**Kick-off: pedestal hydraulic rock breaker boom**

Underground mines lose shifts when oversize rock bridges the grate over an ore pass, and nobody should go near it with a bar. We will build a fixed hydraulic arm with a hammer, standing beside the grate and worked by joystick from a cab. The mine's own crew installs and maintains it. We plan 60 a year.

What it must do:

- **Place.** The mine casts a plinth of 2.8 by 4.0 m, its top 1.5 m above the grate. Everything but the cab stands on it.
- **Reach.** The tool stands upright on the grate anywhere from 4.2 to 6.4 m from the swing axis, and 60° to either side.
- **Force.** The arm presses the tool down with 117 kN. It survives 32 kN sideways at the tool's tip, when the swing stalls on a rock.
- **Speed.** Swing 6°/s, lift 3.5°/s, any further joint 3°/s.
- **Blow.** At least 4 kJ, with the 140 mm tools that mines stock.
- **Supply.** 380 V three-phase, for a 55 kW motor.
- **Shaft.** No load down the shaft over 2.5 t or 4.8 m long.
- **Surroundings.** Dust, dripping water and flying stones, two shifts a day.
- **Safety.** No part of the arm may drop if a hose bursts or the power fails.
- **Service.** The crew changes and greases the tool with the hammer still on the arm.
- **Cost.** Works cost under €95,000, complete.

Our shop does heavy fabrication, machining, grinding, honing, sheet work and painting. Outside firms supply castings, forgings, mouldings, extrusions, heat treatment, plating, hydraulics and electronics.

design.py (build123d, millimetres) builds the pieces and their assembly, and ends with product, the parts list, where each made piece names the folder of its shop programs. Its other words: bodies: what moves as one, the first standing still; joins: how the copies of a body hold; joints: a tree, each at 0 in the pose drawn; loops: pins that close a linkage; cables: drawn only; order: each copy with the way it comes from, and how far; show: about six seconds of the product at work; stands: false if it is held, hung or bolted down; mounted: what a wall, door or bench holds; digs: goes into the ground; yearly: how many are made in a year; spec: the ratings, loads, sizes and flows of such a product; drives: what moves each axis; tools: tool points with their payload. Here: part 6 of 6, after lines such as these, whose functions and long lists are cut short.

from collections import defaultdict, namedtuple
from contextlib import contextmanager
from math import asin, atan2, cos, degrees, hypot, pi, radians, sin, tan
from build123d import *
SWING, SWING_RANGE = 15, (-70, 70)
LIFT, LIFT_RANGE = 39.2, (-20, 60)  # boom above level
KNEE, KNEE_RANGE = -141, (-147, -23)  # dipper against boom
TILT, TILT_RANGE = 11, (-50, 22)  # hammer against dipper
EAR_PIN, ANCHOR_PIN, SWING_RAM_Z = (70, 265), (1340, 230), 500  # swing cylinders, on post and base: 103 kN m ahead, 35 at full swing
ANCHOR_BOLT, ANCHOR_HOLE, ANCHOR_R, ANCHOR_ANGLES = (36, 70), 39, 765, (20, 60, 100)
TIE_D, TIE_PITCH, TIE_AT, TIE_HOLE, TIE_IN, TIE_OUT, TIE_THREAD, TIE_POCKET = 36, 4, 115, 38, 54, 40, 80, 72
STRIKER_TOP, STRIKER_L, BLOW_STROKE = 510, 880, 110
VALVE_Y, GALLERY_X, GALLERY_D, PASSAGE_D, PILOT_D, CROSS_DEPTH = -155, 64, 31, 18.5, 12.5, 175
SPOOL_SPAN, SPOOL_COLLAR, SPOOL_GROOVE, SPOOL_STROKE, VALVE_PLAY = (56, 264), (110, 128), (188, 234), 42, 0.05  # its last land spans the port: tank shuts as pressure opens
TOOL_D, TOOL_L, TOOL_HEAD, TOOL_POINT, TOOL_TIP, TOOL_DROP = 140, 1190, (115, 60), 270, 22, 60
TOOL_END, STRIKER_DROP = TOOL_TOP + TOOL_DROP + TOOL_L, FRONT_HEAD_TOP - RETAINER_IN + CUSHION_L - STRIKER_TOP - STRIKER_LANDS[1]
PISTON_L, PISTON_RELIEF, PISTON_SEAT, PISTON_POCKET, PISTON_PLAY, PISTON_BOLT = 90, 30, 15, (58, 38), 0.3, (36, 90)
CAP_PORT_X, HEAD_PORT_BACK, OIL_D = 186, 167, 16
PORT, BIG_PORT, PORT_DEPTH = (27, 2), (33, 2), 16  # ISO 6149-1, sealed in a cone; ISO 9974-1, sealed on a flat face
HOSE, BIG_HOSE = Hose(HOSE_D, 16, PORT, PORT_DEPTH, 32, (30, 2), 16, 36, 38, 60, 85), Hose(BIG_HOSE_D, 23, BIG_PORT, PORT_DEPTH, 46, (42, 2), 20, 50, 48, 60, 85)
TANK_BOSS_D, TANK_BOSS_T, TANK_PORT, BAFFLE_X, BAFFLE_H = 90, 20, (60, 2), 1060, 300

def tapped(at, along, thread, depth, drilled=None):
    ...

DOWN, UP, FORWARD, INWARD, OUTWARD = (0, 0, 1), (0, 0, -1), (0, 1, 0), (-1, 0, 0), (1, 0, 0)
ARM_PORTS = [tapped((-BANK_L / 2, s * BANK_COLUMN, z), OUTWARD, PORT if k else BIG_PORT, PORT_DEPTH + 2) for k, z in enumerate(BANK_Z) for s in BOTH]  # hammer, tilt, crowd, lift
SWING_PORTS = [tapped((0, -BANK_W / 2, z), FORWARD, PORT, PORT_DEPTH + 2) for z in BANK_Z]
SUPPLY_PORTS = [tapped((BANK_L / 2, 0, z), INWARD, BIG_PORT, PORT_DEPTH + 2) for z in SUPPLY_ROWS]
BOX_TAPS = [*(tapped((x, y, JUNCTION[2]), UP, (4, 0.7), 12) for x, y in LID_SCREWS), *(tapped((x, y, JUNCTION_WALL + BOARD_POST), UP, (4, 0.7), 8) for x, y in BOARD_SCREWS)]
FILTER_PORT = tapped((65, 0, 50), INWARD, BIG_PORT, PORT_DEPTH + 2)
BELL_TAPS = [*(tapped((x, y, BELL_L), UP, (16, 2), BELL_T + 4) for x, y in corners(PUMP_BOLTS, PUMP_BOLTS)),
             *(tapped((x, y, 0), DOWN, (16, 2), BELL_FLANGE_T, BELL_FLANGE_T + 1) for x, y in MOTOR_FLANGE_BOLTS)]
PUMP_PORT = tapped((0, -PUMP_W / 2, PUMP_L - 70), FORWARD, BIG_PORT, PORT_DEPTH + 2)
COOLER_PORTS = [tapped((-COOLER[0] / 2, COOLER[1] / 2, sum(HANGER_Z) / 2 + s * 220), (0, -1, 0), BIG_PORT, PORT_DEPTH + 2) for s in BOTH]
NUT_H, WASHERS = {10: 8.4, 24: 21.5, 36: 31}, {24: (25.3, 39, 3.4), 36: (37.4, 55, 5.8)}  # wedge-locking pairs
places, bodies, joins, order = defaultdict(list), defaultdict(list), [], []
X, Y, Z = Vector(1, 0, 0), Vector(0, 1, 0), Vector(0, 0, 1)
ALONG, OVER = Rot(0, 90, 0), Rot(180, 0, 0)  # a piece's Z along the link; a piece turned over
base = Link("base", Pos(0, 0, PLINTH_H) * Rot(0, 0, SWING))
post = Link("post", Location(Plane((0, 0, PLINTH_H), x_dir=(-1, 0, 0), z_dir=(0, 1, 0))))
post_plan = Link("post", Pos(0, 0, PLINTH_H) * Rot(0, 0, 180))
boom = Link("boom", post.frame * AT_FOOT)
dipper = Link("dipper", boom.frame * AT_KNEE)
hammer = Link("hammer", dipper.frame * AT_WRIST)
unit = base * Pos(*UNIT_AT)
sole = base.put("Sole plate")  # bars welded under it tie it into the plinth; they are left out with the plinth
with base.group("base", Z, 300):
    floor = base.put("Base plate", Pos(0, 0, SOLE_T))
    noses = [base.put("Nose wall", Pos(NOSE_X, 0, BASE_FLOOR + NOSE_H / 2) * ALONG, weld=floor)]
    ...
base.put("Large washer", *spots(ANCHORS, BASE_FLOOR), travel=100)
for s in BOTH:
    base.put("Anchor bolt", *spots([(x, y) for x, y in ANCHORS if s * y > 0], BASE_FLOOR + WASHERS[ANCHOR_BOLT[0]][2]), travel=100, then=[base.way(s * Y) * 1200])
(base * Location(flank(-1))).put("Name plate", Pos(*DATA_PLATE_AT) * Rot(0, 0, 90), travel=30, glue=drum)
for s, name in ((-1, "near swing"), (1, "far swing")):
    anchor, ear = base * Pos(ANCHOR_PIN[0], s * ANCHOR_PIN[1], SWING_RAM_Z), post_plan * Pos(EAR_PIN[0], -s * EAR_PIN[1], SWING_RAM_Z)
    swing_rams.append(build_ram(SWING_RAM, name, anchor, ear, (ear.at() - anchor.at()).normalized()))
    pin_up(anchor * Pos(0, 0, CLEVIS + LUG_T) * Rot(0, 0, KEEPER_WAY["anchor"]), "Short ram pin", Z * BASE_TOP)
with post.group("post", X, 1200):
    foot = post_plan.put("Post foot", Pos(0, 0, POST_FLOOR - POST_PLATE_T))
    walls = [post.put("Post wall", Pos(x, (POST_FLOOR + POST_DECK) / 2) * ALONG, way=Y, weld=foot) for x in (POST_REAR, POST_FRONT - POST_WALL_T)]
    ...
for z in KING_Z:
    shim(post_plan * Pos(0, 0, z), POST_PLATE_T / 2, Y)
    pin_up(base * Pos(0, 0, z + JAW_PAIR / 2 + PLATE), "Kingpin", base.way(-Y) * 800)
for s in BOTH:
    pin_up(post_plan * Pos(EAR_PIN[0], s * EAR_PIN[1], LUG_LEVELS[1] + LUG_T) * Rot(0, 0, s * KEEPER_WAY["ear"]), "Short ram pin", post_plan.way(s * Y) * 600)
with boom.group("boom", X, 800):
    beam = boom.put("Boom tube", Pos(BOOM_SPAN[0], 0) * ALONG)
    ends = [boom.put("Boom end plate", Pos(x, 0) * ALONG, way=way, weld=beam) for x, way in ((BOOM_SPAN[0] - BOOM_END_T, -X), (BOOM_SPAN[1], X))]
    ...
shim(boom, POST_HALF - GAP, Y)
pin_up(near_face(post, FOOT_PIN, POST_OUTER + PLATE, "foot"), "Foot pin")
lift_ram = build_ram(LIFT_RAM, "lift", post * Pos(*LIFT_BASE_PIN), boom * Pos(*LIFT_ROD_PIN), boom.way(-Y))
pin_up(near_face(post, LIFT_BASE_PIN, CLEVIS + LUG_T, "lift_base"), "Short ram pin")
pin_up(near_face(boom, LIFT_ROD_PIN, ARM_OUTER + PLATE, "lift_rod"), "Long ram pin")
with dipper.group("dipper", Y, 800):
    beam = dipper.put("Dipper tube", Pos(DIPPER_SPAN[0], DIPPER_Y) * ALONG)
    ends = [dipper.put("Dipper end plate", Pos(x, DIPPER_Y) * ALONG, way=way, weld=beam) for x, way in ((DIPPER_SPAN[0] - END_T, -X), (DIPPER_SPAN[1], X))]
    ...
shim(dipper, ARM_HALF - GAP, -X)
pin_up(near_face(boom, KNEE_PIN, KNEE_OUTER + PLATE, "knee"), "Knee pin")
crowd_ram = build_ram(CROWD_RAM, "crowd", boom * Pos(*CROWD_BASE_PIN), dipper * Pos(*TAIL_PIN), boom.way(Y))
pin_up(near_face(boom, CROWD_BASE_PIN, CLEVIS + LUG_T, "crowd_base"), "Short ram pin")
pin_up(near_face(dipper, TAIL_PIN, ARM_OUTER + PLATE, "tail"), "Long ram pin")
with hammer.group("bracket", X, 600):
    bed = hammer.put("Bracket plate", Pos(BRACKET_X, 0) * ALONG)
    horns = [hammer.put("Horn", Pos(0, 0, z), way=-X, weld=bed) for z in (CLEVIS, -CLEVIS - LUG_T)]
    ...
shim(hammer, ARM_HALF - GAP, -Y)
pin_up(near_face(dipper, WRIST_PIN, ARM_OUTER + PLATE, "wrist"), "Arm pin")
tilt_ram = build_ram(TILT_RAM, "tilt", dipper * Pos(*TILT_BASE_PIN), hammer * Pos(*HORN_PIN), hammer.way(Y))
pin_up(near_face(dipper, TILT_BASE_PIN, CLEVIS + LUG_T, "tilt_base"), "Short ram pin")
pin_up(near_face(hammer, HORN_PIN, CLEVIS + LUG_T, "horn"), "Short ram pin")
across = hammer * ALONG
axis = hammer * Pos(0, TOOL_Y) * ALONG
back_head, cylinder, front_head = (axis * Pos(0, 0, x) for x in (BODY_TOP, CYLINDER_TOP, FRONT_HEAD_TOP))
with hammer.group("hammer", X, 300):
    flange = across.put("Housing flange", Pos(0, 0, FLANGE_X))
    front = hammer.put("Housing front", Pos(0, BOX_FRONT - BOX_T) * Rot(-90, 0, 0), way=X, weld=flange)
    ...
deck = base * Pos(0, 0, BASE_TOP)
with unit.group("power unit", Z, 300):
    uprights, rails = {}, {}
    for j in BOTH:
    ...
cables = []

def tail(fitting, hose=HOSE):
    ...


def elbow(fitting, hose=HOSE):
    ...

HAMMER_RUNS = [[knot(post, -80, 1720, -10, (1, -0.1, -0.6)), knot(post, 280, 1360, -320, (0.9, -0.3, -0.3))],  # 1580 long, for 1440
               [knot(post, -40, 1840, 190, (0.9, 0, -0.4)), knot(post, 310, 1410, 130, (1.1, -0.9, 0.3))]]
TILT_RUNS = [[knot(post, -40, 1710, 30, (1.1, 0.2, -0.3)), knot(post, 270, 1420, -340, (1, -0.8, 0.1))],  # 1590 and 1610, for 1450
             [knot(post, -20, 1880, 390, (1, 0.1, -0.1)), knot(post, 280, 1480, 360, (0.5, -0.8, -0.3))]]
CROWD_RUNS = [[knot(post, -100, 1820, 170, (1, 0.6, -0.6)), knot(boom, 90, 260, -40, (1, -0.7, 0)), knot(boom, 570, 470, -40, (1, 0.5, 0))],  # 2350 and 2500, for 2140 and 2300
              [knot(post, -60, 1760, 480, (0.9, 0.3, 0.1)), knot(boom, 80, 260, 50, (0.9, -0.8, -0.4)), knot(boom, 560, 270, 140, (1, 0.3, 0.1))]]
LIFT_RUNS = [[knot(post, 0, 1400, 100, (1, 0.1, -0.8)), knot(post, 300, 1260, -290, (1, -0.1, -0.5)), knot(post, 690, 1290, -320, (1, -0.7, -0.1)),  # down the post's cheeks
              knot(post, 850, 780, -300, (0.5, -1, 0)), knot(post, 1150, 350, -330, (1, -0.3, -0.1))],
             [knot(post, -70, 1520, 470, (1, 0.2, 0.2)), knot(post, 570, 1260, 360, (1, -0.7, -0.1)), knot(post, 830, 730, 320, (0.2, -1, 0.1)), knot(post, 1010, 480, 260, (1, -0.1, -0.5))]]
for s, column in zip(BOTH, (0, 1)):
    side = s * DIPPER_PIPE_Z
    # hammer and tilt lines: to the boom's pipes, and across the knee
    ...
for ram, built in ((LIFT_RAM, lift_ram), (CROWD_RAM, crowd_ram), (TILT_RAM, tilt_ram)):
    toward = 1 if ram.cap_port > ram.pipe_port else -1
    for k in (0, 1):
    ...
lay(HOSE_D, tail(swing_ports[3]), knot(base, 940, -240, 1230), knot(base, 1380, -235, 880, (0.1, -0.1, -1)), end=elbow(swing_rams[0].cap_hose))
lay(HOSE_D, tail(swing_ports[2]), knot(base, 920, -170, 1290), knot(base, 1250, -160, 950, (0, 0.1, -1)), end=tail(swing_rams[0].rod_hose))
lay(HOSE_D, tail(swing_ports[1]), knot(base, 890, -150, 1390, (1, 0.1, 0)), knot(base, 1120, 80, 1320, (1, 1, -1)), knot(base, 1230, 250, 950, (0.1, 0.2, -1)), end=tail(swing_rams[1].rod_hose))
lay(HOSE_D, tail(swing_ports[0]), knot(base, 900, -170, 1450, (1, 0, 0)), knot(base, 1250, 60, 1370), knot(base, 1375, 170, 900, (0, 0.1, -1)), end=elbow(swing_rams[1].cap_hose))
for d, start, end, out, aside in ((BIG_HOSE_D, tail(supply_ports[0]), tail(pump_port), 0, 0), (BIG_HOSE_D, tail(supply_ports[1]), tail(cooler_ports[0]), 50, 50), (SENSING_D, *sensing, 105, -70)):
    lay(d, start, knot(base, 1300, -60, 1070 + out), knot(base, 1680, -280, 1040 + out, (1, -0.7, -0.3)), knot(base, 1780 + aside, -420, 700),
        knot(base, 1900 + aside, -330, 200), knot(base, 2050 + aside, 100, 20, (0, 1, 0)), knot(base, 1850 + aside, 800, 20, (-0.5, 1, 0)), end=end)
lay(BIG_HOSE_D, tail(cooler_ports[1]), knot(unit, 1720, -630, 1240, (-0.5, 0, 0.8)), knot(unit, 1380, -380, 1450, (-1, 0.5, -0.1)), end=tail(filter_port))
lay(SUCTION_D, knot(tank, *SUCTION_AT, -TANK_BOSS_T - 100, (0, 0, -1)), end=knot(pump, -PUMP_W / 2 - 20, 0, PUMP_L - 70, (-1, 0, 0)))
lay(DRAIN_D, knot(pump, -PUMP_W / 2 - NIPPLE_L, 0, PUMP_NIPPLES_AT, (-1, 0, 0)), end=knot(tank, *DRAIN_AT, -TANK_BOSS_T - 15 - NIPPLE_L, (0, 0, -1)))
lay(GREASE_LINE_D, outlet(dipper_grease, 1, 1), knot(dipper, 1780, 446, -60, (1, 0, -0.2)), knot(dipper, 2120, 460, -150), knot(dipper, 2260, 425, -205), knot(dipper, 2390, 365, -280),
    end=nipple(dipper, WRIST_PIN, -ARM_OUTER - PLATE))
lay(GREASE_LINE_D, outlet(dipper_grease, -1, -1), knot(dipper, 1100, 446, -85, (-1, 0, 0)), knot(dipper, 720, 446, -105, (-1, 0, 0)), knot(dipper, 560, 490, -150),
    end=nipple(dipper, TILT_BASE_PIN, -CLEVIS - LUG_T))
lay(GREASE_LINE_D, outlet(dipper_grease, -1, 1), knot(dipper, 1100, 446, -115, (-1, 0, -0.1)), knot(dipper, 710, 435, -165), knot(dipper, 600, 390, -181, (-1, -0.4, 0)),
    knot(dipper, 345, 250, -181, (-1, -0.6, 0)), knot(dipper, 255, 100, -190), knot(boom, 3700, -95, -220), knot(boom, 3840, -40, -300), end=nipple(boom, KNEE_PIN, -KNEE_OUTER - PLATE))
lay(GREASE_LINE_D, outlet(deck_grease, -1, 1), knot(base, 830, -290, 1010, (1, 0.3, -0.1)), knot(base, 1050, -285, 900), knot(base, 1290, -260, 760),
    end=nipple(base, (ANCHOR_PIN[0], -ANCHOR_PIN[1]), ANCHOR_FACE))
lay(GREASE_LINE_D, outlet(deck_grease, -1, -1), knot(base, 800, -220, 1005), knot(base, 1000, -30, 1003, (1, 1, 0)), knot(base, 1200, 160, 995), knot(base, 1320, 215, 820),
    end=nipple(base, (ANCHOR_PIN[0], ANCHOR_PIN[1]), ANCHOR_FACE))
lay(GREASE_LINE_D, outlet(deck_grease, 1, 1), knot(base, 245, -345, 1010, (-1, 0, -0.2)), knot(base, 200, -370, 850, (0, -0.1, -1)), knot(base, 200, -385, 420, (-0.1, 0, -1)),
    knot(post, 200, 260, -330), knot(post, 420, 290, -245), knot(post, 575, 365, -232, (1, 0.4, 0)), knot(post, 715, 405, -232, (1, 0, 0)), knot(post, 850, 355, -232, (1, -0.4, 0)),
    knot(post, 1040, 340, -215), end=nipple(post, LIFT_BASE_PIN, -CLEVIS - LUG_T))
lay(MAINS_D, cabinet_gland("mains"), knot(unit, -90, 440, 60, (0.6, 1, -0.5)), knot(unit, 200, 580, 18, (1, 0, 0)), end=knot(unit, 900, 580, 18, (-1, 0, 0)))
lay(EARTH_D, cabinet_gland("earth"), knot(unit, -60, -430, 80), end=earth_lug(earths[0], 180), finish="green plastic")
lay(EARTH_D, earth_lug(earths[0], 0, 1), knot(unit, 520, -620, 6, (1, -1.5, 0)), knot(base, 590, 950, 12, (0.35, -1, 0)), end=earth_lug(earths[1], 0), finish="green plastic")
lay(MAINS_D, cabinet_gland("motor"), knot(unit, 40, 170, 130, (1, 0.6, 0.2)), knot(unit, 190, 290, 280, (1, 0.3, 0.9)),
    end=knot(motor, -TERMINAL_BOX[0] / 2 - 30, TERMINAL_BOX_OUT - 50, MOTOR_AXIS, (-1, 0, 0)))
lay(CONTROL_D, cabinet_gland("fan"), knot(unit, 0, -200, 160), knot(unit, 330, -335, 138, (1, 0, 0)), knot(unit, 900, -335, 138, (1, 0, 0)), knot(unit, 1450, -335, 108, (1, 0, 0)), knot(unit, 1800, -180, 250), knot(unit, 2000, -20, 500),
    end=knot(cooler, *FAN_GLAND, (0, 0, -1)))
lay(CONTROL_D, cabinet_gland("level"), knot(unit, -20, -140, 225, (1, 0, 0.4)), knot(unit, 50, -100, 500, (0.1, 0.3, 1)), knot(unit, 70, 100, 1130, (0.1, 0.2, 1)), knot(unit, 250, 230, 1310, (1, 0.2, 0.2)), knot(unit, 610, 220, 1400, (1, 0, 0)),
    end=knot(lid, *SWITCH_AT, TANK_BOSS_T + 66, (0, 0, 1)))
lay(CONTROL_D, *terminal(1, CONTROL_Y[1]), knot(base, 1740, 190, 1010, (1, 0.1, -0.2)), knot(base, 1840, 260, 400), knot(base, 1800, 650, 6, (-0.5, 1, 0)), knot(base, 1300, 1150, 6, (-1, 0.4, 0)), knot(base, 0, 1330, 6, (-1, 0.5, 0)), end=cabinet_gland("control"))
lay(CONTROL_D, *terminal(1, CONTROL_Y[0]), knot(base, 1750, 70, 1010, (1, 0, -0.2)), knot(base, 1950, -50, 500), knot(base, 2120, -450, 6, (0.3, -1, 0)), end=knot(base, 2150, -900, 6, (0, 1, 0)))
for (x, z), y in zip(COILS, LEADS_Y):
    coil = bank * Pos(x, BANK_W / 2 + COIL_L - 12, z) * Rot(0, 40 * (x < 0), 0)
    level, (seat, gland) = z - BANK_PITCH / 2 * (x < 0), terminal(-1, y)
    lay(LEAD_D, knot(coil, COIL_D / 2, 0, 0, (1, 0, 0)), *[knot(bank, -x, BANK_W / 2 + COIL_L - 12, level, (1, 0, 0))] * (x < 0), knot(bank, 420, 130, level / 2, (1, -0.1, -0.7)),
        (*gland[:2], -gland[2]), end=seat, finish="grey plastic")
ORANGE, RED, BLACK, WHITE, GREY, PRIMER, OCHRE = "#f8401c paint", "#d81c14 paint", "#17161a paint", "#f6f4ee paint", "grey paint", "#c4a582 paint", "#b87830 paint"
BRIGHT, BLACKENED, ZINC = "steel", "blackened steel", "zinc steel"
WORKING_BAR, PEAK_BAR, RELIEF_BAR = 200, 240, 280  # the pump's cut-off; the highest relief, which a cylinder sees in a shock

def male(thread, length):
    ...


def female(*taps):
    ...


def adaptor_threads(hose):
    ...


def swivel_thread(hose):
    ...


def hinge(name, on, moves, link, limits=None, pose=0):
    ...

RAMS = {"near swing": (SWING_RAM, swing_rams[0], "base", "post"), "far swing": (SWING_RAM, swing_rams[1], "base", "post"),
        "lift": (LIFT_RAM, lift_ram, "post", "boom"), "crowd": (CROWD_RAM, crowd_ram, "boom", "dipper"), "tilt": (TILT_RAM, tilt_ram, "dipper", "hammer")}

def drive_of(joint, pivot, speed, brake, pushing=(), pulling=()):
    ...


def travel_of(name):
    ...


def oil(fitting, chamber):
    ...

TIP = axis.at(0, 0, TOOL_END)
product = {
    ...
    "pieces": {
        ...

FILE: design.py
        "Port tail": dict(bought="hose tail DN16 with swivel nut 20S", finish=ZINC, material="steel", threads=swivel_thread(HOSE)),
        "Big port adaptor": dict(bought="adaptor 30S on an ISO 9974-2 stud M33x2, with face seal", finish=ZINC, material="steel", threads=adaptor_threads(BIG_HOSE)),
        "Big port tail": dict(bought="hose tail DN25 with swivel nut 30S", finish=ZINC, material="steel", threads=swivel_thread(BIG_HOSE)),
        "Port elbow": dict(bought="hose elbow DN16 with swivel nut 20S", finish=ZINC, material="steel", threads=swivel_thread(HOSE)),
        "Stud elbow": dict(bought="cutting-ring elbow 30, adjustable ISO 6149 stud M27x2", finish=BLACK, material="steel", threads=male(PORT, PORT_DEPTH)),
        "Pipe tail": dict(bought="hose tail DN16 with cutting-ring union 30S", finish=ZINC, material="steel"),
        "Big pipe tail": dict(bought="hose tail DN25 with cutting-ring union 30S", finish=ZINC, material="steel"),
        "Pipe elbow": dict(bought="hose elbow DN25 with cutting-ring union 30S", finish=ZINC, material="steel"),

        "Stop valve": dict(bought="stop valve DN25, 315 bar, cutting-ring unions 30", finish=BLACK, material="steel"),
        "Single clamp half": dict(bought="half of a pipe clamp DIN 3015-1, group 4, 30", finish=ORANGE, material="aluminium"),
        "Grease block": dict(bought="progressive grease distributor, 3 outlets", finish=ORANGE, material="steel"),
        "Valve bank": dict(bought="load-sensing proportional valve bank, 5 functions, closed centre, lift, crowd and tilt spools with A and B open to tank in neutral, with port relief and anti-cavitation valves at 270 bar, the hammer's at 200 bar with its load sensing limited to 180, 200 L/min, coils 24 V 20 W", finish="#3a1418 paint", material="cast iron", grams=62_000, threads=female(*ARM_PORTS, *SWING_PORTS, *SUPPLY_PORTS)),
        "Junction box": dict(bought="die-cast junction box 200 x 260 x 90, IP66, with 11 cable glands", finish=GREY, material="aluminium", threads=female(*BOX_TAPS)),
        "Junction lid": dict(bought="lid of the die-cast junction box", finish=GREY, material="aluminium"),
        "Motor": dict(bought="three-phase motor 380 V 55 kW 1470 rpm, IEC 250M B35, flange FF500, terminal box on the side", finish="#2f5e8c paint", material="cast iron", grams=370_000),
        "Motor shaft": dict(bought="three-phase motor 380 V 55 kW 1470 rpm, IEC 250M B35, flange FF500, terminal box on the side", finish=BRIGHT, material="steel", grams=19_000),
        "Pump shaft": dict(bought="load-sensing axial piston pump 140 cm3, 280 bar, with power limiter and cut-off at 240 bar", finish=BRIGHT, material="steel", grams=3_400),
        "Coupling": dict(bought="flexible jaw coupling, keyed bores 65 and 45", finish=BLACKENED, material="cast iron", grams=16_000),
        "Bell housing": dict(bought="pump bell housing 550 for IEC 250", finish=GREY, material="aluminium", threads=female(*BELL_TAPS)),
        "Pump": dict(bought="load-sensing axial piston pump 140 cm3, 280 bar, with power limiter and cut-off at 240 bar", finish=BLACK, material="cast iron", grams=57_000, threads=female(PUMP_PORT)),
        "Return filter": dict(bought="tank-top return filter 10 micron, 250 L/min", finish=GREY, material="aluminium", grams=5_000, threads=male(TANK_PORT, TANK_BOSS_T) + female(FILTER_PORT)),
        "Breather": dict(bought="filler breather M60x2", finish="black plastic", material="PA6", grams=300, threads=male(TANK_PORT, TANK_BOSS_T - 2)),
        "Level switch": dict(bought="oil level and temperature switch 24 V, M60x2", finish=GREY, material="brass", grams=900, threads=male(TANK_PORT, TANK_BOSS_T - 2)),
        "Sight glass": dict(bought="oil sight glass M60x2", finish="aluminium", material="aluminium", threads=male(TANK_PORT, TANK_BOSS_T - 2)),
        "Tank plug": dict(bought="drain plug DIN 910 M60x2, with seal", finish=ZINC, material="steel", threads=male(TANK_PORT, TANK_BOSS_T - 2)),
        "Suction valve": dict(bought="suction stop valve DN50, M60x2", finish=ZINC, material="steel", threads=male(TANK_PORT, TANK_BOSS_T - 2)),
        "Cabinet": dict(bought="star-delta starter cabinet 380 V 55 kW, with fuses, 24 V 10 A supply, two-channel safety relay with monitored reset, lamps and stop button", finish="#d2b48a paint", material="steel", grams=85_000),
        "Cooler": dict(bought="air-blast oil cooler with fan 380 V 750 W", finish=BLACK, material="aluminium", grams=48_000, threads=female(*COOLER_PORTS)),
        "Anchor bolt": dict(bought="hexagon bolt ISO 4017 M36x70, 10.9", finish=ORANGE, material="steel", threads=male((ANCHOR_BOLT[0], 4), ANCHOR_BOLT[1])),
        "Piston bolt": dict(bought="socket cap screw ISO 4762 M36x90, 12.9", finish=BLACKENED, material="steel", threads=male((PISTON_BOLT[0], 4), PISTON_BOLT[1])),
        "Through bolt nut": dict(bought="hexagon nut ISO 4032 M36, class 10", finish=BLACKENED, material="steel", threads=female(tapped((0, 0, 0), DOWN, (TIE_D, TIE_PITCH), NUT_H[TIE_D]))),
        "Keeper bolt": dict(bought="ISO4017 M16x30", finish="#a8301c paint"),
        "Gland screw": dict(bought="ISO4762 M12x45", finish=BLACKENED),
        "Accumulator screw": dict(bought="ISO4762 M16x150", finish=BLACKENED),
        "Shell screw": dict(bought="ISO4762 M16x110", finish=BLACKENED),
        "Flange bolt": dict(bought="ISO4017 M24x100", finish=BLACKENED),
        "Flange nut": dict(bought="ISO4032 M24", finish=BLACKENED),
        "Flange washer": dict(bought="wedge-locking washer pair M24, 25.3 x 39 x 3.4", finish=ZINC, material="steel"),
        "Large washer": dict(bought="wedge-locking washer pair M36, 37.4 x 55 x 5.8", finish=ZINC, material="steel"),
        "Clamp bolt": dict(bought="ISO4017 M6x50"),
        "Band bolt": dict(bought="ISO4017 M10x35", finish=BLACK),
        "Band nut": dict(bought="ISO4032 M10", finish=BLACK),
        "Grease block bolt": dict(bought="ISO4017 M8x40"),
        "Small bolt": dict(bought="ISO4017 M8x16"),
        "Cover bolt": dict(bought="ISO4017 M8x20"),
        "Earth bolt": dict(bought="ISO4017 M8x12"),
        "Deck bolt": dict(bought="ISO4017 M12x30"),
        "Hood bolt": dict(bought="ISO4017 M12x20"),
        "Pump bolt": dict(bought="ISO4762 M16x40"),
        "Bell bolt": dict(bought="ISO4017 M16x45"),
        "Motor bolt": dict(bought="ISO4017 M20x55"),
        "Set screw": dict(bought="ISO4026 M10x12", finish=BLACKENED),
        "Board screw": dict(bought="ISO4762 M4x8"),
        "Lid screw": dict(bought="ISO4762 M4x12"),
    },
    "bodies": dict(bodies),
    "joins": joins,
    "joints": [
        hinge("swing", "base", "post", post_plan * Pos(0, 0, SWING_RAM_Z), SWING_RANGE, -SWING),
        hinge("lift", "post", "boom", boom, LIFT_RANGE, LIFT),
        hinge("knee", "boom", "dipper", dipper, KNEE_RANGE, KNEE),
        hinge("tilt", "dipper", "hammer", hammer, TILT_RANGE, TILT),
        *(hinge(f"{name} trunnion", on, f"{name} barrel", built.barrel) for name, (_, built, on, _) in RAMS.items()),
        *(dict(name=f"{name} stroke", type="slide", on=f"{name} barrel", moves=f"{name} rod", at=built.barrel.at(ram.head), axis=built.barrel.way(X), range=travel_of(name))
          for name, (ram, built, _, _) in RAMS.items()),
        dict(name="blow", type="slide", on="hammer", moves="hammer piston", at=cylinder.at(), axis=axis.way(Z), range=[-STRIKER_DROP - BLOW_STROKE, 0], holds_by="load"),  # oil and gas turn it at the top
        dict(name="spool", type="slide", on="hammer", moves="spool", at=cylinder.at(0, VALVE_Y), axis=axis.way(Z), range=[-SPOOL_STROKE, 0], holds_by="load"),
        dict(name="tool", type="slide", on="hammer", moves="tool", at=front_head.at(), axis=axis.way(Z), range=[-TOOL_DROP, 0], after={"blow": -STRIKER_DROP}, holds_by="load"),
        dict(hinge("pump drive", "base", "pump drive", rotor), holds_by="load"),
    ],
    "loops": [dict(between=[f"{name} rod", moves], at=built.barrel.at(built.length), axis=built.barrel.way(Z)) for name, (_, built, _, moves) in RAMS.items()],
    # The brakes of lift, knee and tilt are their holding valves; the swing is held by its closed spool
    "drives": [
        drive_of("swing", post_plan, 6, False, ["near swing"], ["far swing"]),
        drive_of("lift", boom, 3.5, True, ["lift"]),
        drive_of("knee", dipper, 3, True, ["crowd"]),
        drive_of("tilt", hammer, 3, True, ["tilt"]),
    ],
    "tools": [{"on": "Tool-1", "at": TIP, "payload_kg": 0}],  # the hammer is the payload
    "cables": cables,
    "order": order,
    "show": [
        {"move": {"lift": 6, "knee": 45, "tilt": -40}, "seconds": 1.2},
        {"move": {"swing": 45, "knee": 65, "tilt": -55}, "seconds": 1.3},
        {"move": {"lift": -16, "knee": 65, "tilt": -50}, "seconds": 1},
        {"move": {"lift": -16.5, "tool": -TOOL_DROP, "blow": -STRIKER_DROP - BLOW_STROKE}, "seconds": 0.2},
        *({"move": {"blow": -STRIKER_DROP - BLOW_STROKE * up, "spool": -SPOOL_STROKE * up, "tool": -TOOL_DROP * (1 if up else 0.5)}, "seconds": 0.12} for up in (0, 1) * 3),
        {"move": {"tool": 0, "blow": 0, "spool": 0, "lift": -2, "knee": 25, "tilt": -15, "swing": 15}, "seconds": 1.2},
        {"move": {"lift": 0, "knee": 0, "tilt": 0, "swing": 0}, "seconds": 0.8},
    ],
    "stands": False,
    "mounted": [sole, "Frame post-1"],  # the sole plate is cast in; the power unit stands on the plinth by its weight
    "digs": ["Tool-1"],
    "spec": {
        "grams": 8_700_000,  # an estimate: 7 t for base, arm and hammer, with 1.3 t for the power unit and 0.4 t for the sole plate
        "volts": 380,
        "watts": 55_000,
        "loads": [
            {"on": "Tool-1", "newtons": 117_000, "way": axis.way(-Z), "at": TIP},
            {"on": "Tool-1", "newtons": 32_000, "way": [0, 1, 0], "at": TIP},  # the swing, stalled on a rock
            *({"in": built.copies["barrel"], "bar": RELIEF_BAR} for _, built, _, _ in RAMS.values()),
        ],
        "flows": [
            *(oil(elbow(built.cap_hose), built.barrel.at(CAP_PORT_X + ram.cushion, 0, 0)) for ram, built, _, _ in RAMS.values()),
            *(oil(tail(built.rod_hose), (built.barrel * ALONG * Rot(0, 0, ram.pipe_port)).at(0, ram.size.bore / 2 - 6, ram.head - HEAD_PORT_BACK)) for ram, built, _, _ in RAMS.values()),
        ],
    },
}
